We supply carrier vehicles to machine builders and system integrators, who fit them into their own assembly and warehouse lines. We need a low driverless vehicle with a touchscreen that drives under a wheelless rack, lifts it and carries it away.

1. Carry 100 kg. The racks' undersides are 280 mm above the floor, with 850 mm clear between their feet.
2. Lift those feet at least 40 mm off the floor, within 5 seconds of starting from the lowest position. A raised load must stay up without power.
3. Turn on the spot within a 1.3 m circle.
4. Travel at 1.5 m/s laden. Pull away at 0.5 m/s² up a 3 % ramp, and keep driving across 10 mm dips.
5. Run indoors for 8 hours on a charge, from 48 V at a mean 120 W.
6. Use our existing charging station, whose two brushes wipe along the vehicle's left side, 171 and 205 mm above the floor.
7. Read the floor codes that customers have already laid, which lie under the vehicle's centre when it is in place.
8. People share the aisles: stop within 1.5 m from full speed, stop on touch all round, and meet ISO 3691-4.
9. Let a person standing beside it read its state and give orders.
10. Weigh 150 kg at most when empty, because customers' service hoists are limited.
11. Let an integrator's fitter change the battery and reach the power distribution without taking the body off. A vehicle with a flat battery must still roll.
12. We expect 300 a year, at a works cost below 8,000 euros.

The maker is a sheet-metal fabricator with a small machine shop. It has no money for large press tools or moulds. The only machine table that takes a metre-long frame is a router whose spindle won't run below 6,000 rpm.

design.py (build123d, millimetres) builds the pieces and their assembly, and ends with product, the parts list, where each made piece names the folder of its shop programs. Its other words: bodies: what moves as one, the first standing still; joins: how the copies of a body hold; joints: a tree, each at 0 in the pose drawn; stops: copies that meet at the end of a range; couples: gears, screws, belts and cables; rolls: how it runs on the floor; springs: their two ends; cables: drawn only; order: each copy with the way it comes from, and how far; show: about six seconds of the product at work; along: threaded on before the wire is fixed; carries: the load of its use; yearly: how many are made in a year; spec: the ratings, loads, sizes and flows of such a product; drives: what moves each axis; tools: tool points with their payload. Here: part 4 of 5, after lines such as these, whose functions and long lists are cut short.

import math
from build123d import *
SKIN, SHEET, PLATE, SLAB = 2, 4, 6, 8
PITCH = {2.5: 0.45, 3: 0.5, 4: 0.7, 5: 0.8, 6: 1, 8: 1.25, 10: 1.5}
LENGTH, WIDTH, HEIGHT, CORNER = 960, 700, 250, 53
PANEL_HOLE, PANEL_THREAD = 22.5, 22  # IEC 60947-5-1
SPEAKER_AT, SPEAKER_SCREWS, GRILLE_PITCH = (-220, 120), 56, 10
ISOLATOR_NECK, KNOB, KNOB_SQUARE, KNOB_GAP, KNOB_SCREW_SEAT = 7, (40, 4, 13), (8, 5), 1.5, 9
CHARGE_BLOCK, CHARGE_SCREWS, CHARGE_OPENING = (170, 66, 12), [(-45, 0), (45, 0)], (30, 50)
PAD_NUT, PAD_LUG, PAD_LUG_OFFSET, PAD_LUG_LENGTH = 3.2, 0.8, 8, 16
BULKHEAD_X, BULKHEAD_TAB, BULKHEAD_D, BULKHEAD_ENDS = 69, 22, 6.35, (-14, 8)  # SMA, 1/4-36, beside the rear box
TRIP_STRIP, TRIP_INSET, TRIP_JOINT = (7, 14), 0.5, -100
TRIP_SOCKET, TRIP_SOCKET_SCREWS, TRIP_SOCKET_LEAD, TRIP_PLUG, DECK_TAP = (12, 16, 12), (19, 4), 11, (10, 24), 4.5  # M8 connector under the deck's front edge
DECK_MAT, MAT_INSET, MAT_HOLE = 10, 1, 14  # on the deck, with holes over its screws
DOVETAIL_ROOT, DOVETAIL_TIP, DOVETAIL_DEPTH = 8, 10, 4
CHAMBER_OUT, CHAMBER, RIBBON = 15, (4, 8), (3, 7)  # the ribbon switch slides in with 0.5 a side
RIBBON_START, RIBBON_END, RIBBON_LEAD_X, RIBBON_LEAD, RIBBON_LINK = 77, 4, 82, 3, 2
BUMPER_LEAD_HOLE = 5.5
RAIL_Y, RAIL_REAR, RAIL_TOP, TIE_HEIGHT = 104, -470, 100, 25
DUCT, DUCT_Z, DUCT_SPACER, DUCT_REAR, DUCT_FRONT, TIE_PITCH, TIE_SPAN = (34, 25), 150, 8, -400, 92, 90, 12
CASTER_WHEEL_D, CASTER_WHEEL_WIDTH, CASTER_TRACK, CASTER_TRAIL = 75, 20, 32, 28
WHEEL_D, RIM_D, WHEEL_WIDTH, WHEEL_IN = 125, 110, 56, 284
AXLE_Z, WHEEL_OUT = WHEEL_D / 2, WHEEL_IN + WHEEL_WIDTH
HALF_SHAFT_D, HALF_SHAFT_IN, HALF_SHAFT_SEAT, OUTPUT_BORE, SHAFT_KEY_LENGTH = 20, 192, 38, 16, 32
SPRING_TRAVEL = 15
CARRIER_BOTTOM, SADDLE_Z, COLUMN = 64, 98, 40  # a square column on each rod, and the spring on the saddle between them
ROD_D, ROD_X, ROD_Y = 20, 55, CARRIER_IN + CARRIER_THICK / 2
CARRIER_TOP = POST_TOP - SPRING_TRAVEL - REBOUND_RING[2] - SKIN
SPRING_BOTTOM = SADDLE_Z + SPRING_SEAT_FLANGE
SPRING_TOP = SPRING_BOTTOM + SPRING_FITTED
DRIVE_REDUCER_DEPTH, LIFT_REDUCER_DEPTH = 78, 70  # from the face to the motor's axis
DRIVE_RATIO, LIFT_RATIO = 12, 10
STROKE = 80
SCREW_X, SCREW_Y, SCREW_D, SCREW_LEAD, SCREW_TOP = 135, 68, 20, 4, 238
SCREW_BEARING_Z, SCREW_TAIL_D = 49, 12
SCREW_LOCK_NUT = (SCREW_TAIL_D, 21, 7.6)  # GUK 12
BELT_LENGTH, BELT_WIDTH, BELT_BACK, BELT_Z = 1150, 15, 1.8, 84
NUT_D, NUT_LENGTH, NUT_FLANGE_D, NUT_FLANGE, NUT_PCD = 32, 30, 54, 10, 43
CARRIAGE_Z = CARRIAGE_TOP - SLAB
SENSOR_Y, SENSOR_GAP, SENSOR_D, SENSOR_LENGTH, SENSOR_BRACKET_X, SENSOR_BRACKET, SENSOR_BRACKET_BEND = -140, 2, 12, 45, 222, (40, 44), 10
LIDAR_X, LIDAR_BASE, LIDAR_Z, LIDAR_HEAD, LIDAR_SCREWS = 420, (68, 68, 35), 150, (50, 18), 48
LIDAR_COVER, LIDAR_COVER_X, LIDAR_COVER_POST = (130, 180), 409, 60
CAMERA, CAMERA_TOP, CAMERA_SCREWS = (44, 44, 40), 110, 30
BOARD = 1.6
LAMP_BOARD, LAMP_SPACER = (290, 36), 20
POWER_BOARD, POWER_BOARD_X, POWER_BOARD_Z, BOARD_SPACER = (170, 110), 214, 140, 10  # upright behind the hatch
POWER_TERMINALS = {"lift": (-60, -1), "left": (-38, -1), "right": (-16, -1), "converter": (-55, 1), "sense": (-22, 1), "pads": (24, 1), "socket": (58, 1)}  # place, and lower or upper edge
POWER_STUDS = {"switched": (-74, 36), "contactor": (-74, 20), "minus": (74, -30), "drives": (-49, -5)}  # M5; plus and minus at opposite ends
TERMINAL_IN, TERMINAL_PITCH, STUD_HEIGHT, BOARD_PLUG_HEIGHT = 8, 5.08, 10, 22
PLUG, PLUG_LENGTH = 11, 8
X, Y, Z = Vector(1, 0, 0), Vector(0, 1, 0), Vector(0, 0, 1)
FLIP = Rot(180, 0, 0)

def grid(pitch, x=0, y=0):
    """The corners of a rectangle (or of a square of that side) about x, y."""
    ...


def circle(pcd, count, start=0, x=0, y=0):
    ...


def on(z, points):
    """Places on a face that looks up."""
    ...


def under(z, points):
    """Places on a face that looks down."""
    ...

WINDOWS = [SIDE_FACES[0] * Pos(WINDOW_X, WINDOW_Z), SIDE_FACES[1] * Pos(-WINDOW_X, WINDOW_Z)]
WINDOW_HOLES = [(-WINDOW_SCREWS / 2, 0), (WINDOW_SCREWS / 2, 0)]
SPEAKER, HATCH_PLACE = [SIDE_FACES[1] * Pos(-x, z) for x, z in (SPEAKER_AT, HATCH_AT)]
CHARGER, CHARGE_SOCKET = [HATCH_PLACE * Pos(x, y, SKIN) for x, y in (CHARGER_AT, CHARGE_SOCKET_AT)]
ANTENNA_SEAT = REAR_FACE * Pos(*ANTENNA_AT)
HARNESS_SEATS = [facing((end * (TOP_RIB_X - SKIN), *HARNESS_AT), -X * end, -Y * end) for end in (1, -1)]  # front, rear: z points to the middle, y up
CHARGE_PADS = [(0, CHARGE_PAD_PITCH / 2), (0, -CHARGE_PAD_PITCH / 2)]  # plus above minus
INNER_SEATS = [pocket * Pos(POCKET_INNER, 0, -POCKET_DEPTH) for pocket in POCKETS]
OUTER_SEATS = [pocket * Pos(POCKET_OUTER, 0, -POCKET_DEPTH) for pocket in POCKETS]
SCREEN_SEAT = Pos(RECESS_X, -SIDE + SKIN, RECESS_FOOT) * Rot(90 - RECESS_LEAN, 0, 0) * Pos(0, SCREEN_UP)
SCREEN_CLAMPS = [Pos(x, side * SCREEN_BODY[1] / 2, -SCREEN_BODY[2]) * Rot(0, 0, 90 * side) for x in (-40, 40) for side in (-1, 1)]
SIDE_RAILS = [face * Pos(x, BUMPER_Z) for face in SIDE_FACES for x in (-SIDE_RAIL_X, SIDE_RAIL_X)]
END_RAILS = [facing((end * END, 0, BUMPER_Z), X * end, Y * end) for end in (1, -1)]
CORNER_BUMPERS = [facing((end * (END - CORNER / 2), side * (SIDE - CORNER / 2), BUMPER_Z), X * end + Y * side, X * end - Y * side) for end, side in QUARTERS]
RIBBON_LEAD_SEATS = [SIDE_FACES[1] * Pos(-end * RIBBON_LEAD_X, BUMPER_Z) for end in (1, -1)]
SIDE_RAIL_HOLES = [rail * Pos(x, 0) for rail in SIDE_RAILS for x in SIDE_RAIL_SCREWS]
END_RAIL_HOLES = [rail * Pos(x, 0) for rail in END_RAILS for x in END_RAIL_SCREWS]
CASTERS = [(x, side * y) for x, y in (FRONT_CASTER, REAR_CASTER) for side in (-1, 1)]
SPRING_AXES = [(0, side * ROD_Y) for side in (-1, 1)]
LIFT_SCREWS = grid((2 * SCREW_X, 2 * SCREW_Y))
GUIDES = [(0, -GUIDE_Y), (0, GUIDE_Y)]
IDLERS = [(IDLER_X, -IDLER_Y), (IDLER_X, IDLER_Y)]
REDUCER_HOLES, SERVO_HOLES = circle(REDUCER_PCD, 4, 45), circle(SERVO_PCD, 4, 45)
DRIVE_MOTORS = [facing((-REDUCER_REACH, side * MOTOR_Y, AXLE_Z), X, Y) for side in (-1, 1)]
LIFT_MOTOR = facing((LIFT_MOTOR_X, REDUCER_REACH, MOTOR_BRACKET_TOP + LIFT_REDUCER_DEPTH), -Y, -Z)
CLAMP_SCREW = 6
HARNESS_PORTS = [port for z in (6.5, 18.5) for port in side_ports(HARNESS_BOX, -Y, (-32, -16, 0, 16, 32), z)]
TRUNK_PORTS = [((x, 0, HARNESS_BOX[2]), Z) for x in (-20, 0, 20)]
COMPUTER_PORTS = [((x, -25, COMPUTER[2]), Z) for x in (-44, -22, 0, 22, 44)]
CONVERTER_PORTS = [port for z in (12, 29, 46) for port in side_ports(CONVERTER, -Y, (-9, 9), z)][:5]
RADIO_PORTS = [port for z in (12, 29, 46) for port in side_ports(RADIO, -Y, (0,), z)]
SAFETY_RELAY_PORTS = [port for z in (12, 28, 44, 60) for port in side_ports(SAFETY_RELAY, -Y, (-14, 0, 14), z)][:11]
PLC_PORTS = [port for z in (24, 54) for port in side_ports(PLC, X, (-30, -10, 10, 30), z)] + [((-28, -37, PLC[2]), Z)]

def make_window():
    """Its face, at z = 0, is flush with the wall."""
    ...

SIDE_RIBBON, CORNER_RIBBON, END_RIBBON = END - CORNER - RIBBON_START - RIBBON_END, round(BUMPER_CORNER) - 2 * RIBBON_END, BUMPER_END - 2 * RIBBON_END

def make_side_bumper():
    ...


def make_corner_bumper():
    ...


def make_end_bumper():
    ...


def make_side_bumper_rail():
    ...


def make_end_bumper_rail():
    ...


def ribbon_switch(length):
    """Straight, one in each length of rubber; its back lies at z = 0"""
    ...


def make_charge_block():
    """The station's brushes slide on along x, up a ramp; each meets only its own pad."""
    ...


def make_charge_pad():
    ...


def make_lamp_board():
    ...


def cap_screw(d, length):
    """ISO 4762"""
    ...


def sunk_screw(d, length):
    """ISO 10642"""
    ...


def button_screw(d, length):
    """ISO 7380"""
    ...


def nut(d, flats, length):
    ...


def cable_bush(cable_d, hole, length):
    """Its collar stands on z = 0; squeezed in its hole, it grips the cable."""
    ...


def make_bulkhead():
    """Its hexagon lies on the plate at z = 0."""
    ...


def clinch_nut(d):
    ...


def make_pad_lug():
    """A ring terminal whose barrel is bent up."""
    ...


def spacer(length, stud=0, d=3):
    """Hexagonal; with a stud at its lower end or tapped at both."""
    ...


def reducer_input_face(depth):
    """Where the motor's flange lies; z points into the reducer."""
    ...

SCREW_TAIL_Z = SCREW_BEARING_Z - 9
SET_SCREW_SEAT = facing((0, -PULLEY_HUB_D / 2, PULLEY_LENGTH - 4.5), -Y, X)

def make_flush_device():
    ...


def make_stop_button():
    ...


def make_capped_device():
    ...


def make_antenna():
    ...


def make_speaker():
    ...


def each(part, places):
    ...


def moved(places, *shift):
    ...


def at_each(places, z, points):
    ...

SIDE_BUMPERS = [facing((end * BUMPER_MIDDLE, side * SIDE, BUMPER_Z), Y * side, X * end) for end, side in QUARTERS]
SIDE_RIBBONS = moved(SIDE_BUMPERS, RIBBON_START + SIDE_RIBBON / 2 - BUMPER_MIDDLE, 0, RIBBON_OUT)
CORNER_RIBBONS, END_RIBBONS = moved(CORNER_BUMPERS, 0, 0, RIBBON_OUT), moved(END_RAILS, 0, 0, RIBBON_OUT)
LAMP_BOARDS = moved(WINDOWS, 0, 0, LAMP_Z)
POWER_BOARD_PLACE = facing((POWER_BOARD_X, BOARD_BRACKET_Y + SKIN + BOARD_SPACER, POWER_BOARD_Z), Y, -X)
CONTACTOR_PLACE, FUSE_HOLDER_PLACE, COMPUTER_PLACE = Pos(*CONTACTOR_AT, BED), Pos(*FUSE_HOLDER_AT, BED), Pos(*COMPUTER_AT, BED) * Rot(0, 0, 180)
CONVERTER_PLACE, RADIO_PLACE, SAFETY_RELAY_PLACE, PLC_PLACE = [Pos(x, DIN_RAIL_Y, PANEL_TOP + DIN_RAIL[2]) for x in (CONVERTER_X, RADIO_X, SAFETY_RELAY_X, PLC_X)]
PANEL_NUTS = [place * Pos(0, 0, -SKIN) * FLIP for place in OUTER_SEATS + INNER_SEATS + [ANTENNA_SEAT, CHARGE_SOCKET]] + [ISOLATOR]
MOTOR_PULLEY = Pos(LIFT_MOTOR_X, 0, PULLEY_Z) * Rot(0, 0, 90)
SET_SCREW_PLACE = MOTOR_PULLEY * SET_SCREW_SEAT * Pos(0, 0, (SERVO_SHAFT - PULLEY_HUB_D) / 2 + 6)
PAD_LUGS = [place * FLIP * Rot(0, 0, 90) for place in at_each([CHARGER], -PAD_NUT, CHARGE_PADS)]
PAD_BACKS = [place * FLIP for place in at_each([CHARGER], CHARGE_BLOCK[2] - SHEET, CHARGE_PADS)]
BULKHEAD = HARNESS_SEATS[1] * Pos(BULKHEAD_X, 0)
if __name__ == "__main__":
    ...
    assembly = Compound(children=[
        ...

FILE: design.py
        *each(make_window(), WINDOWS),  # Window
        *each(button_screw(3, 12), at_each(WINDOWS, 0, WINDOW_HOLES)),  # Window screw
        *each(spacer(LAMP_SPACER), at_each(LAMP_BOARDS, BOARD, WINDOW_HOLES)),  # Lamp spacer
        *each(make_lamp_board(), LAMP_BOARDS),  # Lamp board
        *each(cap_screw(3, 6), [place * FLIP for place in at_each(LAMP_BOARDS, 0, WINDOW_HOLES)]),  # Lamp screw
        *each(make_flush_device(), OUTER_SEATS[:2]),  # Ultrasonic sensor
        *each(make_stop_button(), OUTER_SEATS[2:]),  # Stop button
        *each(make_flush_device(), INNER_SEATS[:2]),  # Push button
        INNER_SEATS[2] * make_flush_device(),  # Reset button-1
        ANTENNA_SEAT * make_antenna(),  # Antenna-1
        BULKHEAD * make_bulkhead(),  # Antenna bulkhead-1
        BULKHEAD * Pos(0, 0, -SKIN) * FLIP * nut(BULKHEAD_D, 8, 2),  # Bulkhead nut-1
        INNER_SEATS[3] * make_capped_device(),  # Key switch-1
        CHARGE_SOCKET * make_capped_device(),  # Charge socket-1
        *each(nut(PANEL_THREAD, 26, 4), PANEL_NUTS),  # Panel nut
        SPEAKER * make_speaker(),  # Speaker-1
        *each(button_screw(4, 10), at_each([SPEAKER], 0, grid(SPEAKER_SCREWS))),  # Speaker screw
        CHARGER * make_charge_block(),  # Charge block-1
        *each(sunk_screw(4, 16), at_each([CHARGER], CHARGE_BLOCK[2], CHARGE_SCREWS)),  # Charge block screw
        *each(clinch_nut(4), [place * FLIP for place in at_each([CHARGER], -SKIN, CHARGE_SCREWS)]),  # Charge block nut
        *each(make_charge_pad(), at_each([CHARGER], CHARGE_BLOCK[2], CHARGE_PADS)),  # Charge pad
        *each(sunk_screw(4, 20), at_each([CHARGER], CHARGE_BLOCK[2], CHARGE_PADS)),  # Pad screw
        *each(nut(4, 7, PAD_NUT), moved(PAD_LUGS, 0, 0, -PAD_NUT) + moved(PAD_LUGS, 0, 0, PAD_LUG) + PAD_BACKS),  # Pad nut
        *each(make_pad_lug(), PAD_LUGS),  # Pad lug
        *each(make_side_bumper_rail(), SIDE_RAILS),  # Side bumper rail
        *each(make_end_bumper_rail(), END_RAILS),  # End bumper rail
        *each(sunk_screw(3, 8), moved(SIDE_RAIL_HOLES + END_RAIL_HOLES, 0, 0, DOVETAIL_DEPTH)),  # Bumper screw
        *each(clinch_nut(3), [place * FLIP for place in moved(SIDE_RAIL_HOLES + END_RAIL_HOLES, 0, 0, -SKIN)]),  # Bumper nut
        *each(make_side_bumper(), SIDE_BUMPERS),  # Side bumper
        *each(make_corner_bumper(), CORNER_BUMPERS),  # Corner bumper
        *each(make_end_bumper(), END_RAILS),  # End bumper
        *each(cable_bush(RIBBON_LEAD, BUMPER_LEAD_HOLE, 4), [seat * Pos(0, 0, -SKIN) * FLIP for seat in RIBBON_LEAD_SEATS]),  # Bumper bush
        *each(ribbon_switch(SIDE_RIBBON), SIDE_RIBBONS),  # Side ribbon switch
        *each(ribbon_switch(CORNER_RIBBON), CORNER_RIBBONS),  # Corner ribbon switch
        *each(ribbon_switch(END_RIBBON), END_RIBBONS),  # End ribbon switch
    ])


# ---------------------------------------------------------------- product

RED, FRAME_PAINT = "#ee2a2e paint", "dark grey paint"
STEEL, SHEET_STEEL, ALLOY, SHAFT_STEEL = "mild steel S235", "steel DC01", "aluminium 6061-T6", "hardened shaft steel"


def made(material, finish, *names):
    return {name: {"folder": name.lower().replace(" ", "_"), "material": material, "finish": finish} for name in names}


def standard(name, *uses, finish=None):
    return {use: {"bought": name, **({"finish": finish} if finish else {})} for use in uses}


def unit(name, finish, grams, threads=(), material=None):
    return {"bought": name, "finish": finish, "grams": grams, **({"threads": list(threads)} if threads else {}), **({"material": material} if material else {})}


def thread(d, start, end, male=False, pitch=None):
    return {"male": male, "d": d, "pitch": pitch or PITCH[d], "from": list(start), "to": list(end)}


def sockets(d, places, depth):
    """Threads that go down from each place."""
    return [thread(d, place.position, (place * Pos(0, 0, -depth)).position) for place in places]


def reducer_threads(depth):
    return sockets(5, on(0, REDUCER_HOLES) + [reducer_input_face(depth) * Pos(x, y) * FLIP for x, y in SERVO_HOLES], 12)


def c(name, first=1, last=None):
    """Names of copies."""
    return [f"{name}-{k}" for k in range(first, (last or first) + 1)]


def share(name, count, k):
    """The copies of the k-th of several like assemblies, each of which has count."""
    return c(name, k * count + 1, (k + 1) * count)


def put(copies, way=Z, travel=200):
    return {"put": copies, "from": [round(v, 4) for v in way], "travel": travel}


def from_inside(copies, way, *last):
    """Up through the shell's open bottom, then onto its wall; last: the moves nearest to its place, from there outward."""
    return {"put": copies, "path": [*map(list, last), list(way * 50), [0, 0, -HEIGHT]]}


def group(name, *steps):
    return {"group": name, "steps": list(steps)}


def out(place):
    return Plane(place).z_dir


DRIVE_MOTOR = "servo motor 60 mm 48 V 400 W 1.27 N m 3000 rpm with brake and 2500-line encoder"
LIFT_MOTOR_NAME = "servo motor 60 mm 48 V 200 W 0.64 N m 3000 rpm with brake and 2500-line encoder"
DRIVE_REDUCER = f"right-angle planetary reducer 60 mm {DRIVE_RATIO}:1 with hollow keyed output"
LIFT_REDUCER_NAME = f"right-angle planetary reducer 60 mm {LIFT_RATIO}:1 with keyed shaft"
LEAD_SCREW = "lead screw Tr20x4 with machined end and flanged bronze nut"
CASTER = "twin-wheel swivel castor 75 mm polyurethane 100 kg"
TOUCHSCREEN = "touchscreen panel 5 inch 24 V 4 W with four clamps"
LIDAR = "lidar 24 V 4 W with selectable fields and two switching outputs"  # the gap leaves it 199 degrees
SUSPENSION_BUSH = "sealed linear ball bearing LM20UU 20 x 32 x 42"
SCREW_BEARINGS = "matched pair of sealed angular contact ball bearings 7002, back to back"
SENSING_EDGE = f"self-adhesive sensing edge {TRIP_STRIP[0]} x {TRIP_STRIP[1]} with 8 mm of overtravel, 24 V, formed to a"
RIBBON_SWITCH = f"ribbon switch {RIBBON[1]} x {RIBBON[0]} with plug leads, 24 V,"
IDLER = "belt idler 32 x 18 with ball bearings"
PANEL_BARREL = [thread(PANEL_THREAD, (0, 0, 0), (0, 0, -12), male=True, pitch=1)]

PIECES = {
    **made("structural steel S355", FRAME_PAINT, "Floor plate"),
    **made(STEEL, FRAME_PAINT, "Frame rail", "Frame rib", "Frame tie", "Tower post", "Front caster bracket", "Rear caster bracket", "Carriage", "Front pedestal", "Rear pedestal"),
    **made(SHEET_STEEL, FRAME_PAINT, "Battery tray", "Battery strap"),
    **made(SHEET_STEEL, RED, "Right wall", "Left wall", "Front wall", "Rear wall", "Brow", "Top", "Top rib", "Side rib", "Gap roof", "Shelf", "Screen panel", "Screen cheek",
           "Pocket rim", "Pocket back", "Battery door", "Service hatch", "Harness plate"),
    **made(STEEL, RED, "Shell lug"),
    **made(SHEET_STEEL, "black paint", "Wheel guard", "Camera bracket", "Board bracket", "Isolator bracket"),
    **made(SHEET_STEEL, "zinc steel", "Bush cap", "Lead clamp", "Lead guide"),
    **made(SHEET_STEEL, "#1f5a40 paint", "Lidar cover"),
    **made(STEEL, "zinc steel", "Tower bridge", "Motor bracket", "Control panel", "Drive panel", "Stop washer"),
    **made("structural steel S355", "zinc steel", "Sensor bracket"),
    **made("aluminium 5052-H32", "black anodised aluminium", "Lidar bracket"),
    **made("aluminium 5052-H32", "aluminium", "Belt cover", "Pulley cover", "Side duct", "Cross duct"),
    **made(ALLOY, "#55595c anodised aluminium", "Deck"),
    **made(ALLOY, "aluminium", "Carrier", "Hub", "Rim", "Retainer", "Outer spacer", "Hub cap", "Bearing block", "Bearing cap", "Guide foot", "Bush spacer"),
    **made("alloy steel 42CrMo4", "blackened steel", "Spindle", "Half shaft"),
    **made("steel C45", "nickel", "Drive flange"),
    **made("free-cutting steel 11SMnPb30", "blackened steel", "Inner spacer", "Spring cap", "Idler pillar", "Spring seat"),
    **made(SHAFT_STEEL, "steel", "Suspension rod", "Guide rod"),
    **made("spring steel", "blackened steel", "Spring"),
    **made("TPU", "#b8742c plastic", "Tread"),
    **made("rubber NBR", "black rubber", "Rebound ring"),
    **made("rubber EPDM", "black rubber", "Side bumper", "Corner bumper", "End bumper"),
    **made("aluminium 6063-T6", "aluminium", "Side bumper rail", "End bumper rail"),
    **made("acrylic", "#3ee08a plastic", "Window"),
    **made("acetal (POM)", "black plastic", "Charge block"),
    **made("copper", "nickel", "Charge pad"),
    **made("FR4", "green plastic", "Lamp board", "Power board"),
    **standard("ISO4762 M2.5x6", "Cap screw", "Trip socket screw", finish="blackened steel"),
    **standard("ISO4762 M2.5x12", "Flange screw", finish="blackened steel"),
    **standard("ISO4762 M3x4", "Mounting rail screw"),
    **standard("ISO4762 M3x6", "Servo drive screw", "Board screw", "Lamp screw"),
    **standard("ISO4762 M3x8", "Camera screw", "Lidar screw", "Screen screw", "Cover screw", "Lead clamp screw"),
    **standard("ISO4762 M3x20", "Knob screw"),
    **standard("ISO4762 M4x6", "Board bracket screw", "Harness box screw"),
    **standard("ISO4762 M4x8", "Guard screw", "Contactor screw", "Unit screw", "Camera bracket screw", "Lead guide screw", "Isolator bracket screw"),
    **standard("ISO4762 M4x10", "Panel screw", "Sensor bracket screw"),
    **standard("ISO4762 M5x12", "Reducer screw"),
    **standard("ISO4762 M5x16", "Motor screw", "Bushing screw", "Nut screw"),
    **standard("ISO4762 M5x20", "Duct screw"),
    **standard("ISO4762 M5x45", "Spindle screw"),
    **standard("ISO4762 M5x55", "Wheel screw", finish="blackened steel"),
    **standard("ISO4762 M6x10", "Caster screw", "Tension screw"),
    **standard("ISO4762 M6x55", "Idler screw"),
    **standard("ISO4762 M8x20", "Guide screw"),
    **standard("ISO10642 M3x8", "Bumper screw"),
    **standard("ISO10642 M4x12", "Retainer screw", "Bearing cap screw"),
    **standard("ISO10642 M4x16", "Block screw", "Charge block screw"),
    **standard("ISO10642 M4x20", "Pad screw", finish="brass"),
    **standard("ISO10642 M5x16", "Foot screw", "Deck screw", finish="blackened steel"),
    **standard("ISO4017 M6x12", "Shell screw"),
    **standard("ISO10642 M6x16", "Stop screw"),
    **standard("ISO7380 M3x8", "Bush cap screw"),
    **standard("ISO7380 M3x12", "Window screw", finish="blackened steel"),
    **standard("ISO7380 M4x8", "Door screw", "Hatch screw", "Cross duct screw", "Lidar cover screw", finish="blackened steel"),
    **standard("ISO7380 M4x10", "Speaker screw", finish="blackened steel"),
    **standard("ISO7380 M5x8", "Buffer screw", finish="blackened steel"),
    **standard("ISO7380 M5x12", "End screw"),
    **standard("ISO7380 M6x16", "Rod screw"),
    **standard("ISO7380 M6x20", "Bridge screw"),
    **standard("ISO4026 M4x6", "Pulley set screw"),
    **standard("ISO4026 M10x45", "Preload screw"),
    **standard("ISO4032 M4", "Pad nut", finish="brass"),
    **standard("ISO7089 M4", "Board bracket washer"),
    **standard("CLINCH M3", "Bumper nut"),
    **standard("CLINCH M4", "Door nut", "Hatch nut", "Charge block nut"),
    **standard("ISO4035 M10", "Preload lock nut"),
    **standard("BEARING 6005", "Hub bearing inner", "Hub bearing outer"),
    "Screw bearing inner": unit(SCREW_BEARINGS, "steel", 22),
    "Screw bearing outer": unit(SCREW_BEARINGS, "steel", 40),
    "Pulley shim": unit("ground spacer ring 15 x 21 x 5", "steel", 7),
    "Hub circlip": {**unit("circlip DIN 471 25 x 1.2", "blackened steel", 2, material="spring steel"), "flexible": True},
    "Screw lock nut": unit("self-locking shaft nut GUK 12 M12x1", "zinc steel", 10, [thread(SCREW_TAIL_D, (0, 0, 0), (0, 0, SCREW_LOCK_NUT[2]), pitch=1)]),
    "Lip seal": unit("shaft seal 30 x 40 x 4", "black rubber", 4, material="rubber NBR"),
    "Shaft key": unit(f"parallel key DIN 6885 A 5 x 5 x {SHAFT_KEY_LENGTH}", "steel", 6),
    "Pulley key": unit("parallel key DIN 6885 A 5 x 5 x 16", "steel", 3),
    "End washer": unit("washer 5.3 x 25 x 1.5", "zinc steel", 5),
    "Rod washer": unit("washer DIN 7349 6.4 x 17 x 3", "zinc steel", 5),
    "Lower bush": unit(SUSPENSION_BUSH, "steel", 87),
    "Upper bush": unit(SUSPENSION_BUSH, "steel", 87),
    "Caster plate": unit(CASTER, "zinc steel", 380),
    "Caster fork": unit(CASTER, "zinc steel", 330),
    "Caster wheel": unit(CASTER, "#b8742c plastic", 420),
    "Drive motor": unit(DRIVE_MOTOR, "black paint", 1740),
    "Drive motor shaft": unit(DRIVE_MOTOR, "steel", 60),
    "Lift motor": unit(LIFT_MOTOR_NAME, "black paint", 1290),
    "Lift motor shaft": unit(LIFT_MOTOR_NAME, "steel", 60),
    "Drive reducer": unit(DRIVE_REDUCER, "aluminium", 1450, reducer_threads(DRIVE_REDUCER_DEPTH)),
    "Drive reducer input": unit(DRIVE_REDUCER, "steel", 100),
    "Drive reducer output": unit(DRIVE_REDUCER, "steel", 320),
    "Lift reducer": unit(LIFT_REDUCER_NAME, "aluminium", 1250, reducer_threads(LIFT_REDUCER_DEPTH)),
    "Lift reducer input": unit(LIFT_REDUCER_NAME, "steel", 100),
    "Lift reducer output": unit(LIFT_REDUCER_NAME, "steel", 330),
    "Lead screw": unit(LEAD_SCREW, "steel", 350, [thread(SCREW_TAIL_D, (0, 0, SCREW_BEARING_Z + 1), (0, 0, SCREW_TAIL_Z), male=True, pitch=1)]),
    "Lead nut": unit(LEAD_SCREW, "bronze", 250, sockets(5, on(0, circle(NUT_PCD, 4, 45)), NUT_FLANGE)),
    "Ball bushing": unit("flanged linear ball bearing LMF20UU", "steel", 180),
    "Screw pulley": unit("timing pulley HTD 5M 30 teeth, bore 15 with keyway", "aluminium", 85),
    "Motor pulley": unit("timing pulley HTD 5M 30 teeth, bore 14 with keyway", "aluminium", 85, sockets(4, [SET_SCREW_SEAT], 6.5)),
    "Belt": unit(f"timing belt HTD {BELT_LENGTH}-5M-{BELT_WIDTH}", "black rubber", 65, material="rubber CR"),
    "Idler sleeve": unit(IDLER, "steel", 25),
    "Idler roller": unit(IDLER, "aluminium", 45),
    "Battery": unit("LiFePO4 battery pack 48 V 24 Ah, 75 A peak, with protection board, shunt, thermistor and CAN port", "#27446b paint", 13500),
    "Door buffer": unit("rubber buffer 30 x 30 with M5 insert", "black rubber", 30, sockets(5, [Pos()], 8), "rubber NR"),

    "Main fuse": unit("fuse holder with MIDI fuse 58 V 80 A", "black plastic", 60),
    "Isolator": unit("battery isolator switch 60 V 100 A with shrouded terminals", "black plastic", 110,
                     [thread(PANEL_THREAD, (0, 0, -SKIN), (0, 0, ISOLATOR_NECK), male=True, pitch=1), *sockets(3, [Pos(0, 0, ISOLATOR_NECK - KNOB_SQUARE[1])], 8)]),
    "Isolator knob": unit("rotary knob with 8 mm square shank", "black plastic", 12, material="PA6"),
    "Contactor": unit("sealed DC contactor 48 V 100 A with 24 V coil and mirror contact", "black plastic", 220),
    "Brake resistor": unit("braking resistor 4.7 ohm 100 W in aluminium case, with thermal switch", "aluminium", 180),
    "Servo drive": unit("servo drive 48 V 15 A, 45 A peak, with CAN, two STO inputs, separate brake supply, encoder output and braking chopper", "#3b4a5e paint", 380),
    "Converter": unit("DC converter 48 V to 24 V 100 W for DIN rail", "light grey plastic", 300),
    "Radio": unit("wireless client 24 V 3 W for DIN rail", "#27446b plastic", 180),
    "Safety relay": unit("configurable two-channel safety relay 24 V 6 W with speed and position monitor and delayed outputs, for DIN rail", "yellow plastic", 260),
    "PLC": unit("PLC 24 V 8 W with two CAN ports and Ethernet for DIN rail", "light grey plastic", 400),
    "Computer": unit("fanless navigation computer 24 V 20 W with inertial sensor", "black anodised aluminium", 850),
    "Mounting rail": unit("DIN rail EN 60715 35 x 7.5", "zinc steel", 71),
    "End clamp": unit("end clamp with screw for DIN rail EN 60715", "light grey plastic", 6),
    "Lift sensor": unit("inductive sensor M12 24 V, 4 mm", "chrome", 25, [thread(SENSOR_D, (0, 0, 0), (0, 0, -SENSOR_LENGTH), male=True, pitch=1)]),
    "Sensor nut": unit("sensor nut M12x1", "chrome", 3, [thread(SENSOR_D, (0, 0, 0), (0, 0, 4), pitch=1)]),
    "Camera": unit("floor code camera with ring light 24 V 3 W", "black anodised aluminium", 150, sockets(3, on(0, grid(CAMERA_SCREWS)), 7)),
    "Lidar": unit(LIDAR, "black plastic", 210, sockets(3, under(0, grid(LIDAR_SCREWS)), 8)),
    "Lidar head": unit(LIDAR, "chrome", 50),
    "Screen": unit(TOUCHSCREEN, "#5d6b8a plastic", 250, sockets(3, [clamp * Pos(-CLAMP_SCREW, 0) * FLIP for clamp in SCREEN_CLAMPS], 7)),
    "Screen mask": unit(TOUCHSCREEN, "black plastic", 3),
    "Screen glass": unit(TOUCHSCREEN, "#d8e4f2 plastic", 20),
    "Screen gasket": unit(TOUCHSCREEN, "black rubber", 1, material="foam"),
    "Screen clamp": unit("panel clamp for touchscreen", "zinc steel", 8),
    "Ultrasonic sensor": unit("ultrasonic range sensor 22 mm 24 V", "black plastic", 35, PANEL_BARREL),
    "Push button": unit("flush push button 22 mm 24 V", "black plastic", 30, PANEL_BARREL),
    "Reset button": unit("flush push button 22 mm 24 V", "blue plastic", 30, PANEL_BARREL),
    "Harness box": unit("passive distribution box with ten device plugs and three trunk plugs, 24 V", "black plastic", 160),
    "Stop button": unit("emergency stop button 22 mm with two break contacts", "red plastic", 55, PANEL_BARREL),
    "Key switch": unit("key switch 22 mm 24 V with three positions", "chrome", 45, PANEL_BARREL),
    "Antenna": unit("through-mount puck antenna 2.4 and 5 GHz with SMA lead", "black plastic", 45, PANEL_BARREL),
    "Antenna bulkhead": unit("SMA bulkhead coupler 50 ohm, to 18 GHz", "brass", 5, [thread(BULKHEAD_D, (0, 0, 0), (0, 0, BULKHEAD_ENDS[0]), male=True, pitch=0.7)]),
    "Bulkhead nut": unit("SMA panel nut 1/4-36", "brass", 0.4, [thread(BULKHEAD_D, (0, 0, 0), (0, 0, 2), pitch=0.7)]),
    "Charge socket": unit("charging socket 22 mm 60 V 15 A with a pilot contact that the plug opens, and cap", "black plastic", 35, PANEL_BARREL),
    "Panel nut": unit("panel nut M22x1", "chrome", 6, [thread(PANEL_THREAD, (0, 0, 0), (0, 0, 4), pitch=1)]),
    "Speaker": unit("voice speaker 24 V 3 W", "black plastic", 110, sockets(4, on(-SKIN, grid(SPEAKER_SCREWS)), 8)),
    "Side ribbon switch": unit(f"{RIBBON_SWITCH} {SIDE_RIBBON:g} long", "yellow plastic", 10, material="TPE"),
    "Corner ribbon switch": unit(f"{RIBBON_SWITCH} {CORNER_RIBBON} long", "yellow plastic", 3, material="TPE"),
    "End ribbon switch": unit(f"{RIBBON_SWITCH} {END_RIBBON} long", "yellow plastic", 17, material="TPE"),
    "Rear trip strip": unit(f"{SENSING_EDGE} short U", "yellow plastic", 55, material="TPE"),
    "Front trip strip": unit(f"{SENSING_EDGE} long U", "yellow plastic", 80, material="TPE"),
    "Deck mat": unit(f"pressure-sensitive mat {DECK_MAT} thick, 24 V, with end resistor and sealed holes, cut to the deck", "black rubber", 3300, material="rubber EPDM"),
    "Cable clip": unit("self-adhesive cable clip for 3 mm", "black plastic", 1, material="PA6"),
    "Trip socket": unit("keyed M8 socket with mounting flange, 4 poles", "black plastic", 8, [thread(8, (0, 0, TRIP_SOCKET[2] / 2), (0, 7, TRIP_SOCKET[2] / 2), pitch=1)]),
    "Trip plug": unit("keyed M8 plug, 4 poles", "black plastic", 6, [thread(8, (0, 0, 0), (0, 0, -6), male=True, pitch=1)]),
    "Duct spacer": unit(f"spacer 5.3 x 12 x {DUCT_SPACER}", "zinc steel", 3),
    "Pad lug": unit("ring terminal M4 for 1.5 mm2, bent", "brass", 1, material="copper"),
    "Motor lead bush": unit("split cable bush 7 x 10", "black rubber", 1, material="rubber EPDM"),
    "Encoder lead bush": unit("split cable bush 6 x 10", "black rubber", 1, material="rubber EPDM"),
    "Bumper bush": unit("cable bush 3 x 5.5", "black rubber", 1, material="rubber EPDM"),
    "Lamp spacer": unit(f"hexagon spacer M3 x {LAMP_SPACER}", "brass", 3, sockets(3, [FLIP, Pos(0, 0, LAMP_SPACER)], 8)),
    "Lidar cover post": unit(f"hexagon spacer M4 x {LIDAR_COVER_POST} with stud", "zinc steel", 19, sockets(4, [Pos(0, 0, LIDAR_COVER_POST)], 8) + [thread(4, (0, 0, 0), (0, 0, -8), male=True)]),
    "Board spacer": unit(f"hexagon spacer M3 x {BOARD_SPACER} with stud", "brass", 2, sockets(3, [Pos(0, 0, BOARD_SPACER)], 8) + [thread(3, (0, 0, 0), (0, 0, -6), male=True)]),
}

BODIES = {"chassis": ["Floor plate-1"]}
JOINTS, STOPS, COUPLES, SPRINGS, DRIVES, JOINS, ORDER = [], [], [], [], [], [], []


def joint(name, kind, parent, copies, at, axis, travel=None):
    """A body and the joint that carries it; both have that name."""
    BODIES[name] = copies
    JOINTS.append({"name": name, "type": kind, "on": parent, "moves": name, "at": list(at), "axis": list(axis), **({"range": travel} if travel else {})})


def join(how, first, others):
    JOINS.extend([first, other, how] for other in others)


# Frame: MIG welded on the floor plate, then drilled, and faced for the lift
join("weld", "Floor plate-1", c("Frame rail", 1, 2) + c("Frame rib", 1, 2) + c("Frame tie", 1, 2) + c("Tower post", 1, 4) + c("Front caster bracket") + c("Rear caster bracket", 1, 2))
for k in (1, 2):
    join("weld", f"Frame rail-{k}", c("Frame rib", k) + c("Frame tie", 1, 2) + c("Rear caster bracket", k) + ["Front caster bracket-1", "Battery tray-1", "Battery strap-1"])
    join("weld", f"Frame rib-{k}", c("Tower post", 2 * k))
ORDER += [{"put": ["Floor plate-1"]}, put(c("Frame rail", 1, 2)), put(c("Tower post", 1, 4)), put(c("Frame rib", 1, 2) + c("Frame tie", 1, 2)), put(c("Front caster bracket")),
          put(c("Battery tray")), put(c("Rear caster bracket", 1, 2)), put(c("Battery strap"))]

# Casters
for k, (x, y) in enumerate(CASTERS, 1):
    joint(f"caster swivel {k}", "hinge", "chassis", c("Caster fork", k), (x, y, RAIL_TOP - 12), Z)
    joint(f"caster wheel {k}", "hinge", f"caster swivel {k}", c("Caster wheel", k), (x + CASTER_TRAIL, y, CASTER_WHEEL_D / 2), Y)
    ORDER.append(put(c("Caster plate", k) + c("Caster fork", k) + c("Caster wheel", k), -Z, 120))
ORDER.append(put(c("Caster screw", 1, 16), -Z, 100))

# Drives. 1.27 N m x 12 x 0.92 = 14 N m, or 224 N at each tread; laden, a 3 % slope at 0.5 m/s2 takes 116 N. 1.5 m/s is 2750 rpm at the motor.
# At the 42 N m peak the keys bear 97 MPa; the tyre slips at about 23 N m, or 53 MPa.
# A spring of 8.8 N/mm and its own weight press a wheel down with 475 N; the two carry 68 % of the empty weight, so the casters stay down.
# It drops below 0 only where the floor falls away, 10 mm at a 3 degree dip (385 N), and bears 605 N at the upper stop.
# Laden, 243 kg stop at 1 m/s2 with a friction of 0.26 on the level, 0.32 in the dip and 0.33 down a 3 % slope; floors give 0.4 and more.
# The rear rod of each slide and the bridge are tightened after the carrier has been run through its stroke, so that the rods take its pitch.
# The bridge goes on with the wheel hanging and the spring all but free. The preload screw is then wound down from above, and its nut locked from the inner side.
ORDER += [put(c("Suspension rod", 1, 4)), put(c("Rod washer", 1, 4), -Z, 10), put(c("Rod screw", 1, 4), -Z, 30), put(c("Rebound ring", 1, 4))]
for k, (name, side) in enumerate((("right", -1), ("left", 1))):
    def one(piece, count=1):
        return share(piece, count, k)

    slide, wheel, rotor, outward = f"{name} suspension", f"{name} wheel", f"{name} rotor", Y * side
    inner_rings, outer_rings, keys = one("Hub bearing inner", 2), one("Hub bearing outer", 2), one("Shaft key", 2)
    lower_stops, upper_stops = one("Rebound ring", 2), share("Rebound ring", 2, k + 2)
    clamp_bushes, guide_bushes = map(list, zip(one("Motor lead bush", 2), one("Encoder lead bush", 2)))
    joint(slide, "slide", "chassis",
          one("Carrier") + one("Lower bush", 2) + one("Bush spacer", 2) + one("Upper bush", 2) + one("Bush cap", 2) + one("Bush cap screw", 4) + upper_stops + one("Spring seat")
          + one("Lead clamp") + one("Lead clamp screw", 2) + clamp_bushes + one("Drive reducer") + one("Drive motor") + one("Motor screw", 4)
          + one("Spindle") + one("Spindle screw", 4) + inner_rings + one("Inner spacer") + one("Hub circlip"),
          (ROD_X, side * ROD_Y, (CARRIER_BOTTOM + CARRIER_TOP) / 2), Z, [-SPRING_TRAVEL, SPRING_TRAVEL])
    joint(wheel, "hinge", slide,
          one("Hub") + outer_rings + one("Outer spacer") + one("Retainer") + one("Lip seal") + one("Retainer screw", 4) + one("Rim") + one("Tread") + one("Wheel screw", 6)
          + one("Half shaft") + keys + one("Drive reducer output") + one("Drive flange") + one("End washer") + one("End screw") + one("Flange screw", 8)
          + one("Hub cap") + one("Cap screw", 6),
          (0, side * (WHEEL_IN + WHEEL_WIDTH / 2), AXLE_Z), Y)
    joint(rotor, "hinge", slide, one("Drive motor shaft") + one("Drive reducer input"), DRIVE_MOTORS[k].position, X)
    COUPLES.append({"follows": rotor, "drive": wheel, "ratio": DRIVE_RATIO * side, "between": one("Drive reducer input") + one("Drive reducer output"), "unit": True})
    DRIVES.append({"joint": wheel, "by": one("Drive motor") + one("Drive motor shaft"), "rated": 14, "peak": 42, "speed": 1375, "brake": True})
    STOPS += [{"joint": slide, "at": -SPRING_TRAVEL, "between": one("Carrier") + lower_stops[:1]},
              {"joint": slide, "at": SPRING_TRAVEL, "between": upper_stops[:1] + one("Tower bridge")}]
    SPRINGS.append({"copy": one("Spring")[0], "from": [slide, [*SPRING_AXES[k], SPRING_BOTTOM]], "to": ["chassis", [*SPRING_AXES[k], SPRING_TOP]]})
    join("snap", *one("Hub circlip"), one("Spindle"))
    join("press", *one("Retainer"), one("Lip seal"))
    join("press", *one("Lead clamp"), clamp_bushes)
    join("press", *one("Lead guide"), guide_bushes)
    join("press", *one("Hub"), outer_rings)
    join("glue", "Floor plate-1", lower_stops)
    join("glue", *one("Carrier"), one("Spring seat"))  # with retaining compound; in service the spring presses it down
    JOINS += [[cap, stop, "glue"] for cap, stop in zip(one("Bush cap", 2)[::-side], upper_stops)]
    join("overmould", *one("Tread"), one("Rim"))
    ORDER += [
        group(f"{name} hub", {"put": one("Hub")}, put([outer_rings[1], inner_rings[1]], -outward, 70), put(one("Outer spacer") + one("Inner spacer"), -outward, 60),
              put([outer_rings[0], inner_rings[0]], -outward, 30), put(one("Retainer"), -outward, 20), put(one("Lip seal"), -outward, 20), put(one("Retainer screw", 4), -outward, 20)),
        group(f"{name} tyre", {"put": one("Rim")}, {"put": one("Tread"), "in_place": "poured"}),  # moulded round the primed rim, then turned true
        group(f"{name} shaft", {"put": one("Half shaft")}, put(keys, -X * side, 10), put(one("Drive flange"), outward, 45), put(one("End washer"), outward, 20), put(one("End screw"), outward, 30)),
        group(f"{name} drive", {"put": one("Carrier")}, put(one("Lower bush", 2), Z, 135), put(one("Bush spacer", 2), Z, 95), put(one("Upper bush", 2), Z, 50),
              put(one("Bush cap", 2), Z, 10), put(one("Bush cap screw", 4), Z, 20), put(upper_stops, Z, 10), put(one("Spring seat"), Z, 110),
              put(one("Lead clamp"), -outward, 20), put(one("Lead clamp screw", 2), -outward, 20), put(clamp_bushes, Z, 15),
              put(one("Drive reducer") + one("Drive reducer input") + one("Drive reducer output"), -outward, 20),
              put(one("Spindle"), outward, 20), put(one("Spindle screw", 4), outward, 100),
              put(one("Drive motor") + one("Drive motor shaft"), -X, 50), put(one("Motor screw", 4), -X, 170),
              put([f"@{name} hub"], outward, 90), put(one("Hub circlip"), outward, 40), put([f"@{name} tyre"], outward, 90), put(one("Wheel screw", 6), outward, 90),
              put([f"@{name} shaft"], outward, 180), put(one("Flange screw", 8), outward, 30), put(one("Hub cap"), outward, 10), put(one("Cap screw", 6), outward, 15)),
        put([f"@{name} drive"]), put(one("Spring"), Z, 130), put(one("Spring cap"), Z, 50),
        group(f"{name} bridge", {"put": one("Tower bridge")}, put(one("Preload screw"), Z, 50), put(one("Preload lock nut"), -Z, 45)), put([f"@{name} bridge"], Z, 50),
        put(one("Lead guide")), put(one("Lead guide screw", 2)), put(guide_bushes, Z, 15)]
ORDER += [put(c("Bridge screw", 1, 8), Z, 30), put(c("Wheel guard", 1, 2)), put(c("Guard screw", 1, 8))]

# Lift. 0.64 N m x 10 x 0.9 turns, through the belt, four screws of lead 4 and efficiency 0.3: 2.5 kN against 1.2 kN laden, and 20 mm/s at 3000 rpm.
# At 4 degrees of lead the screws lock themselves. The belt's 340 N puts 610 N on the upper bearing of each pair, and nothing on the nut.
# A load off centre, or the lower stop, pulls a screw up with 1250 N at most: its lock nut takes that into the bearings, and their cap into the block.
joint("lift", "slide", "chassis",
      ["Carriage-1", "Deck-1", "Deck mat-1"] + c("Front pedestal", 1, 2) + c("Rear pedestal", 1, 2) + c("Ball bushing", 1, 2) + c("Bushing screw", 1, 8) + c("Lead nut", 1, 4)
      + c("Nut screw", 1, 16) + c("Deck screw", 1, 12) + ["Rear trip strip-1", "Front trip strip-1", "Cable clip-1", "Trip socket-1", "Trip plug-1"] + c("Trip socket screw", 1, 2),
      (*GUIDES[0], CARRIAGE_Z), Z, [0, STROKE])
joint("lift pulley", "hinge", "chassis", ["Lift reducer output-1", "Motor pulley-1", "Pulley set screw-1"], MOTOR_PULLEY.position, Z)
joint("lift rotor", "hinge", "chassis", ["Lift motor shaft-1", "Lift reducer input-1"], LIFT_MOTOR.position, Y)
DRIVES.append({"joint": "lift", "by": ["Lift motor-1", "Lift motor shaft-1"], "rated": 2500, "peak": 5000, "speed": 20, "brake": True})
STOPS += [{"joint": "lift", "at": 0, "between": ["Ball bushing-1", "Guide foot-1"]}, {"joint": "lift", "at": STROKE, "between": ["Ball bushing-1", "Stop washer-1"]}]
for k, (x, y) in enumerate(LIFT_SCREWS, 1):
    joint(f"lift screw {k}", "hinge", "chassis",
          [f"{piece}-{k}" for piece in ("Lead screw", "Screw pulley", "Pulley key", "Pulley shim", "Screw bearing inner", "Screw lock nut")], (x, y, SCREW_BEARING_Z), Z)
    join("press", f"Bearing block-{k}", c("Screw bearing outer", k))
    COUPLES.append({"follows": f"lift screw {k}", "drive": "lift", "ratio": -360 / SCREW_LEAD, "between": [f"Lead screw-{k}", f"Lead nut-{k}"], "unit": True})
    ORDER += [group(f"block {k}", {"put": c("Bearing block", k)}, put(c("Screw bearing outer", k) + c("Screw bearing inner", k), Z, 30),
                    put(c("Bearing cap", k), Z, 10), put(share("Bearing cap screw", 4, k - 1), Z, 20)),
              group(f"screw {k}", {"put": c("Lead screw", k) + c("Lead nut", k)}, put(c("Pulley key", k), X, 30), put(c("Screw pulley", k), -Z, 70),
                    put(c("Pulley shim", k), -Z, 40), put([f"@block {k}"], -Z, 40), put(c("Screw lock nut", k), -Z, 20)),
              put([f"@screw {k}"])]
# The one belt turns all four screws; it is named at the third, and each screw follows the lift through its nut
COUPLES += [{"follows": "lift pulley", "drive": "lift screw 3", "between": ["Motor pulley-1", "Screw pulley-3"], "belt": "Belt-1"},
            {"follows": "lift rotor", "drive": "lift pulley", "ratio": LIFT_RATIO, "between": ["Lift reducer input-1", "Lift reducer output-1"], "unit": True}]
for k, (x, y) in enumerate(IDLERS, 1):
    joint(f"idler {k}", "hinge", "chassis", c("Idler roller", k), (x, y, BELT_Z), Z)
    COUPLES.append({"follows": f"idler {k}", "drive": "lift pulley", "between": [f"Idler roller-{k}", "Motor pulley-1"], "belt": "Belt-1", "crossed": True})
    ORDER += [group(f"guide {k}", {"put": c("Guide foot", k)}, put(c("Guide rod", k), Z, 60), put(c("Guide screw", k), -Z, 40)), put([f"@guide {k}"]),
              put(c("Idler pillar", k)), put(c("Idler sleeve", k) + c("Idler roller", k)), put(c("Idler screw", k))]
join("glue", "Deck-1", ["Deck mat-1", "Rear trip strip-1", "Front trip strip-1", "Cable clip-1"])
join("glue", "Pulley cover-1", ["Cable clip-2"])
join("weld", "Carriage-1", c("Front pedestal", 1, 2) + c("Rear pedestal", 1, 2))
ORDER += [
    put(c("Block screw", 1, 16) + c("Foot screw", 1, 8), -Z, 30),
    group("lift drive", {"put": ["Motor bracket-1"]}, put(["Lift reducer-1", "Lift reducer input-1", "Lift reducer output-1"], Z, 50), put(c("Reducer screw", 1, 4), -Z, 80),
          put(["Motor pulley-1"], -Z, 70), put(["Pulley set screw-1"], out(SET_SCREW_PLACE), 20)),
    put(["@lift drive"]), put(c("Tension screw", 1, 4)),
    {"put": ["Belt-1"], "in_place": "wound"},  # an endless belt, dropped over the screws and hooked under the motor's pulley
    put(["Pulley cover-1"]), put(c("Cover screw", 5, 8)), put(["Cable clip-2"]), put(["Lift motor-1", "Lift motor shaft-1"], Y, 50), put(c("Motor screw", 9, 12), Y, 140)]

# Electrics on the frame
for copy in ("Converter-1", "Radio-1", "Safety relay-1", "PLC-1", *c("End clamp", 1, 2)):
    join("snap", copy, ["Mounting rail-1"])
ORDER += [
    group("camera", {"put": ["Camera bracket-1"]}, put(["Camera-1"], -Z, 80), put(c("Camera screw", 1, 4), Z, 20)), put(["@camera"]), put(c("Camera bracket screw", 1, 4)),
    put(["Belt cover-1"]), put(c("Cover screw", 1, 4)),
    group("sensors", {"put": ["Sensor bracket-1"]}, put(c("Lift sensor", 1, 2), X, 30), put(["Sensor nut-1", "Sensor nut-3"], -X, 30), put(["Sensor nut-2", "Sensor nut-4"], X, 50)),
    group("controls", {"put": ["Control panel-1"]}, put(["Mounting rail-1"], Z, 20), put(c("Mounting rail screw", 1, 3), Z, 20), put(["End clamp-2"], Z, 20),
          put(["Converter-1", "Radio-1", "Safety relay-1", "PLC-1"], Z, 20), put(["End clamp-1"], Z, 70), put(["@sensors"], Z, 20), put(c("Sensor bracket screw", 1, 2), Z, 20)),
    group("power stage", {"put": ["Drive panel-1"]}, put(c("Servo drive", 1, 3), Z, 20), put(c("Servo drive screw", 1, 6), Z, 15)),
    put(["@controls"]), {"put": ["@power stage"], "path": [[0, 0, 20], [0, 90, 0], [0, 0, 200]]}, put(c("Panel screw", 1, 8), Z, 20),
    put(["Computer-1", "Main fuse-1", "Brake resistor-1", "Contactor-1"]), put(c("Unit screw", 1, 6) + c("Contactor screw", 1, 2)),
    put(["Isolator bracket-1"]), put(c("Isolator bracket screw", 1, 2)), put(["Isolator-1"], -Y, 15), put(["Panel nut-11"], Y, 15),
    put(["Board bracket-1"]), put(c("Board bracket washer", 1, 2), Z, 10), put(c("Board bracket screw", 1, 2)), put(c("Board spacer", 1, 6), Y, 30), put(["Power board-1"], Y, 30), put(c("Board screw", 1, 6), Y, 30),
    group("lidar", {"put": ["Lidar bracket-1"]}, put(["Lidar-1", "Lidar head-1"], Z, 20), put(c("Lidar screw", 1, 4), -Z, 60)), put(["@lidar"]), put(c("Lidar cover post", 1, 4)),
    put(["Cross duct-1"]), put(c("Cross duct screw", 1, 2)), put(["Lidar cover-1"], Z, 50), put(c("Lidar cover screw", 1, 4), Z, 20),
    *[step for k, outward in enumerate((-Y, Y)) for step in (
        put(share("Duct spacer", 2, k), outward, 10), put(share("Side duct", 1, k), outward, 20), {"put": share("Duct screw", 2, k), "path": [list(outward * 21), [0, 0, 30]]})],
    group("carriage", {"put": ["Carriage-1"]}, put(c("Front pedestal", 1, 2) + c("Rear pedestal", 1, 2), Z, 20), put(c("Ball bushing", 1, 2), Z, 50), put(c("Bushing screw", 1, 8), Z, 30)),
    put(["@carriage"]), put(c("Nut screw", 1, 16)), put(c("Stop washer", 1, 2), Z, 20), put(c("Stop screw", 1, 2), Z, 30)]

# Shell: TIG welded upside down on its top, ground smooth and coated; then dressed and wired on a bench. It lifts off once deck, hatch and the isolator's knob
# are off, the four trunks and the coax are unplugged through the deck's opening, and a flat spanner has undone its eight bolts from the side, under the bumper.
WALLS = ["Right wall-1", "Left wall-1"]
join("weld", "Top-1", WALLS + ["Rear wall-1", "Brow-1"] + c("Top rib", 1, 2) + c("Side rib", 1, 2))
join("weld", "Gap roof-1", ["Brow-1"] + c("Shelf", 1, 2))
join("weld", "Screen panel-1", ["Right wall-1"] + c("Screen cheek", 1, 2))
join("weld", "Right wall-1", c("Screen cheek", 1, 2))
join("weld", "Front wall-1", c("Shelf", 1, 2) + c("Pocket rim", 1, 2))
join("weld", "Rear wall-1", c("Pocket rim", 3, 4))
for k, wall in enumerate(WALLS):
    join("weld", f"Side rib-{k + 1}", c("Top rib", 1, 2))
    join("weld", wall, ["Front wall-1", "Rear wall-1", "Gap roof-1"] + c("Top rib", 1, 2) + share("Shelf", 1, k) + share("Shell lug", 4, k))
for k, rail in enumerate((2, 3, 1, 4), 1):
    end = 1 if k <= 2 else 2
    join("weld", f"Pocket rim-{k}", c("Pocket back", k))
    join("snap", f"Side bumper-{k}", c("Side bumper rail", rail))
    join("glue", f"Corner bumper-{k}", c("Side bumper", k) + c("End bumper", end) + c("Corner ribbon switch", k))
    join("glue", f"Side bumper-{k}", c("Side ribbon switch", k))
for k in (1, 2):
    join("weld", f"Top rib-{3 - k}", c("Harness plate", k))
    join("glue", f"End bumper-{k}", c("End ribbon switch", k))
    join("snap", f"End bumper-{k}", c("End bumper rail", k))
join("press", "Right wall-1", c("Bumper nut", 1, 6))
join("press", "Left wall-1", c("Bumper nut", 7, 12) + c("Hatch nut", 1, 4) + c("Bumper bush", 1, 2))
join("press", "Service hatch-1", c("Charge block nut", 1, 2))
join("press", "Front wall-1", c("Bumper nut", 13, 16))
join("press", "Rear wall-1", c("Bumper nut", 17, 20) + c("Door nut", 1, 4))
join("glue", "Screen-1", ["Screen mask-1", "Screen glass-1"])
SCREEN_OUT = out(SCREEN_SEAT)
ORDER += [
    group("right side", {"put": ["Right wall-1"]}, put(c("Bumper nut", 1, 6), Y, 10), put(["Screen panel-1"], Y, 60), put(c("Screen cheek", 1, 2), Y, 60), put(c("Shell lug", 1, 4), Y, 40)),
    group("left side", {"put": ["Left wall-1"]}, put(c("Bumper nut", 7, 12) + c("Hatch nut", 1, 4), -Y, 10), put(c("Shell lug", 5, 8), -Y, 40)),
    group("front", {"put": ["Front wall-1"]}, put(c("Bumper nut", 13, 16), -X, 10), put(c("Pocket rim", 1, 2), -X, 20), put(c("Pocket back", 1, 2), -X, 20)),
    group("rear", {"put": ["Rear wall-1"]}, put(c("Bumper nut", 17, 20) + c("Door nut", 1, 4), X, 10), put(c("Pocket rim", 3, 4), X, 20), put(c("Pocket back", 3, 4), X, 20)),
    *[group(f"{piece.lower()} bumper {k}", {"put": c(f"{piece} bumper", k)}, put(c(f"{piece} ribbon switch", k), -Plane(place).x_dir, length + 50))
      for piece, places, length in (("Side", SIDE_BUMPERS, SIDE_RIBBON), ("End", END_RAILS, END_RIBBON), ("Corner", CORNER_BUMPERS, CORNER_RIBBON)) for k, place in enumerate(places, 1)],
    group("shell", {"put": ["Top-1"]}, put(c("Top rib", 1, 2), -Z, 20), put(c("Side rib", 1, 2), -Z, 30), put(c("Harness plate", 1, 2), -Z, 30),
          put(["Brow-1"], -Z, 20), put(["Gap roof-1"], -Z, 80), put(c("Shelf", 1, 2), -Z, 20),
          put(["@right side"], -Y, 100), put(["@left side"], Y, 100),
          put(["@front"], X, 40), put(["@rear"], -X, 40),
          *[step for k, place in enumerate(HARNESS_SEATS) for step in (put(share("Harness box", 1, k), out(place), 20), put(share("Harness box screw", 2, k), out(place), 20))],
          put(["Antenna bulkhead-1"], X, 20), put(["Bulkhead nut-1"], -X, 20),
          put(["Screen-1", "Screen mask-1", "Screen glass-1", "Screen gasket-1"], SCREEN_OUT, 70), put(c("Screen clamp", 1, 4), -SCREEN_OUT, 40), put(c("Screen screw", 1, 4), -SCREEN_OUT, 20),
          *[step for k, outward in enumerate((-Y, Y)) for step in (
              from_inside(share("Window", 1, k), -outward, -outward * 6, -Z * 10), put(share("Window screw", 2, k), outward, 20), from_inside(share("Lamp spacer", 2, k), -outward),
              from_inside(share("Lamp board", 1, k), -outward), from_inside(share("Lamp screw", 2, k), -outward),
              put(share("Side bumper rail", 2, k), outward, 10), put(share("Bumper screw", 6, k), outward, 10))],
          put(c("Ultrasonic sensor", 1, 2) + c("Push button", 1, 2) + c("End bumper rail", 1), X, 70), put(c("Bumper screw", 13, 16), X, 10),
          put(c("Panel nut", 1, 2) + c("Panel nut", 5, 6), -X, 50),
          put(c("Stop button", 1, 2) + ["Antenna-1", "Key switch-1", "Reset button-1"] + c("End bumper rail", 2), -X, 70), put(c("Bumper screw", 17, 20), -X, 10),
          from_inside(c("Panel nut", 3, 4) + c("Panel nut", 7, 9), X),
          put(["Speaker-1"], -Y, 50), put(c("Speaker screw", 1, 4), Y, 30), put(c("Bumper bush", 1, 2), -Y, 15),
          *[put([f"@{piece} bumper {k}"], out(place), 25)
            for piece, places in (("side", SIDE_BUMPERS), ("end", END_RAILS), ("corner", CORNER_BUMPERS)) for k, place in enumerate(places, 1)]),
    put(["@shell"], Z, 220), put(c("Shell screw", 1, 8), -Z, 20),
    group("hatch", {"put": ["Service hatch-1"]}, put(c("Charge block nut", 1, 2), -Y, 10), put(["Charge socket-1", "Charge block-1"], Y, 50), put(["Panel nut-10"], -Y, 50),
          put(c("Pad nut", 5, 6), Y, 20), put(c("Charge pad", 1, 2) + c("Charge block screw", 1, 2), Y, 30), put(c("Pad screw", 1, 2), Y, 30),
          put(c("Pad nut", 1, 2), -Y, 20), put(c("Pad lug", 1, 2), -Y, 20), put(c("Pad nut", 3, 4), -Y, 20)),
    put(["@hatch"], Y, 60), put(c("Hatch screw", 1, 4), Y, 15), put(["Isolator knob-1"], Y, 25), put(["Knob screw-1"], Y, 35),
    put(["Battery-1"], -X, 340),
    group("door", {"put": ["Battery door-1"]}, put(["Door buffer-1"], X, 10), put(["Buffer screw-1"], -X, 15)), put(["@door"], -X, 40), put(c("Door screw", 1, 4), -X, 15),
    group("deck", {"put": ["Deck-1"]}, put(["Rear trip strip-1", "Cable clip-1"], -Z, 20), put(["Front trip strip-1"], -Z, 20), put(["Deck mat-1"], Z, 30),
          put(["Trip socket-1"], -Z, 20), put(c("Trip socket screw", 1, 2), -Z, 20), put(["Trip plug-1"], Y, 15)),  # the plug goes in as the deck is held over its opening
    put(["@deck"], Z, 30), put(c("Deck screw", 1, 12), Z, 20)]

# Supply rails. All is below 60 V and insulated from the frame, so nothing needs an earth.
#   48 V battery, 24 Ah, 27 A rated and 70 A at peak, on single cores of 10 mm2: 80 A fuse, isolator, power board and contactor. Fuse and isolator stand
#     on the frame beside the battery, so with the isolator off, and off the charger, all behind the hatch is dead.
#   48 V drives: a wheel takes 10 A and 29 A at peak (fuse 30 A, 2 x 4 mm2), the lift 5 A and 10 A (15 A, 2 x 1.5 mm2). 470 ohm across the contactor precharge
#     them; it closes once their voltage is within 5 V of the one that the pack reports. Drive 3 switches the brake resistor onto this rail at 59 V, for all three.
#   48 V charging, 6 A: pads and socket each have their own 10 A fuse and diode, so each is dead while the other charges; both join ahead of the contactor.
#     Their leads are long enough for the hatch to lie on the floor, and end in keyed plugs on the board.
#   24 V controls, 4 A: from the converter (5 A fuse) to PLC, safety relay, computer and radio; the first three feed their own sensors and lamps.
#   24 V brakes, 0.3 A each: only from the safety relay, through two contacts in series.
# Motors: servo drive 1 runs the right wheel, 2 the left wheel and 3 the lift. Each motor has one cable for phases and brake, and one for its encoder.
# The PLC commands the drives over CAN (that cable has 24 V for their logic alone), and has screen, lamps, speaker, start and pause buttons, ultrasonic
#   and lift sensors. On its second CAN port the pack reports voltage, current, charge and temperature: under 15 % the vehicle ends its job and docks,
#   and under 10 % it sets its load down and stands. The computer has lidar, camera and radio; the radio's 50 ohm coax meets the antenna's at an SMA bulkhead.
#   All else that is on the shell ends at its two harness boxes; four trunks lead on to the frame.
# Stop circuit: the safety relay has stop buttons, bumpers, trip strips, deck mat, lidar fields, reset button, key switch and the charging loop. Its cable
#   to each drive carries both STO channels and the brake's supply, and brings the encoder's signals back.
#   Any stop: the drives brake at 1 m/s2 into the battery. At standstill, or at once if the speed leaves that ramp, the relay drops STO and the brakes close.
#   The computer checks the wheels against its inertial sensor, and stops the vehicle where they slip.
#   Stop buttons and bumpers then drop the contactor too, and need the reset button at the rear; held down, it lets the vehicle creep off a pressed bumper.
#   The lidar's field is chosen by speed: 1.5 m long at 1.5 m/s, for a stop of 1.3 m. The vehicle starts again by itself when it is clear.
#   Where only the bumper guards it, the relay holds it to a speed from which it stops, after 20 ms, within the 5 mm that the rubber gives once it has switched:
#     0.07 m/s backward and with the field narrowed for rack or dock (3.9 mm), and 10 degrees a second on the spot and in bends that swing the tail out (3.7 mm).
#   The charging loop is the safety relay's own 24 V, through two dry break contacts: a relay on the board that live pads pull in, and the socket's pilot.
#     The vehicle stands while it is open, so a broken wire stops it too.
#   The deck mat bars only raising, and only up to 15 mm, which the relay counts from the lower stop by the lift's encoder: the deck stops within 2 mm
#     and sinks again. Higher up the rack lies on the mat. Mat and trip strips have two cores each in the deck's lead.
#   The trip strips bar only lowering: the deck stops within 2 mm of their 8 and rises again. The key's third position frees the wheels' brakes for towing.
# Under the lowered carriage the cables are tied down 20 mm clear of it. Apart from the battery's, a cable is one line with all its cores; its ties are left off
POWER, RETURN, MOTOR_LEAD, FEEDBACK, SIGNAL, SAFETY, NETWORK = "red plastic", "black plastic", "orange plastic", "green plastic", "grey plastic", "yellow plastic", "blue plastic"
COAX = "white plastic"
BEND = 3.3  # in diameters


def tip(place, ports, k=0):
    """Where a cable leaves a plug, and its way."""
    at, way = ports[k]
    return (place * Pos(Vector(at) + way * PLUG_LENGTH)).position, out(place * Plane(origin=at, z_dir=way).location)


def terminal(name):
    """A screw terminal on the power board's lower or upper edge."""
    x, edge = POWER_TERMINALS[name]
    return (POWER_BOARD_PLACE * Pos(x, edge * (POWER_BOARD[1] / 2 - TERMINAL_IN), BOARD + 5)).position, Z * edge


def board_plug(name, pole=0):
    """Pulls straight out toward the hatch. A single core goes to its plus (1) or minus (-1)."""
    return terminal(name)[0] - X * pole * TERMINAL_PITCH / 2 + Y * (BOARD_PLUG_HEIGHT - 5), Y


def stud(name, way):
    """A ring lug on a stud of the power board."""
    return (POWER_BOARD_PLACE * Pos(*POWER_STUDS[name], BOARD + STUD_HEIGHT)).position, way


def bulkhead(k):
    """The antenna's side (0) or the radio's (1)."""
    return (BULKHEAD * Pos(0, 0, BULKHEAD_ENDS[k])).position, (-X, X)[k]


def harness(box, k):
    return tip(HARNESS_SEATS[box], HARNESS_PORTS, k)


def trunk(box, k):
    return tip(HARNESS_SEATS[box], TRUNK_PORTS, k)


def relay(k):
    return tip(SAFETY_RELAY_PLACE, SAFETY_RELAY_PORTS, k)


def plc(k):
    return tip(PLC_PLACE, PLC_PORTS, k)


def converter(k):
    return tip(CONVERTER_PLACE, CONVERTER_PORTS, k)


def radio(k):
    return tip(RADIO_PLACE, RADIO_PORTS, k)


def computer(k):
    return tip(COMPUTER_PLACE, COMPUTER_PORTS, k)
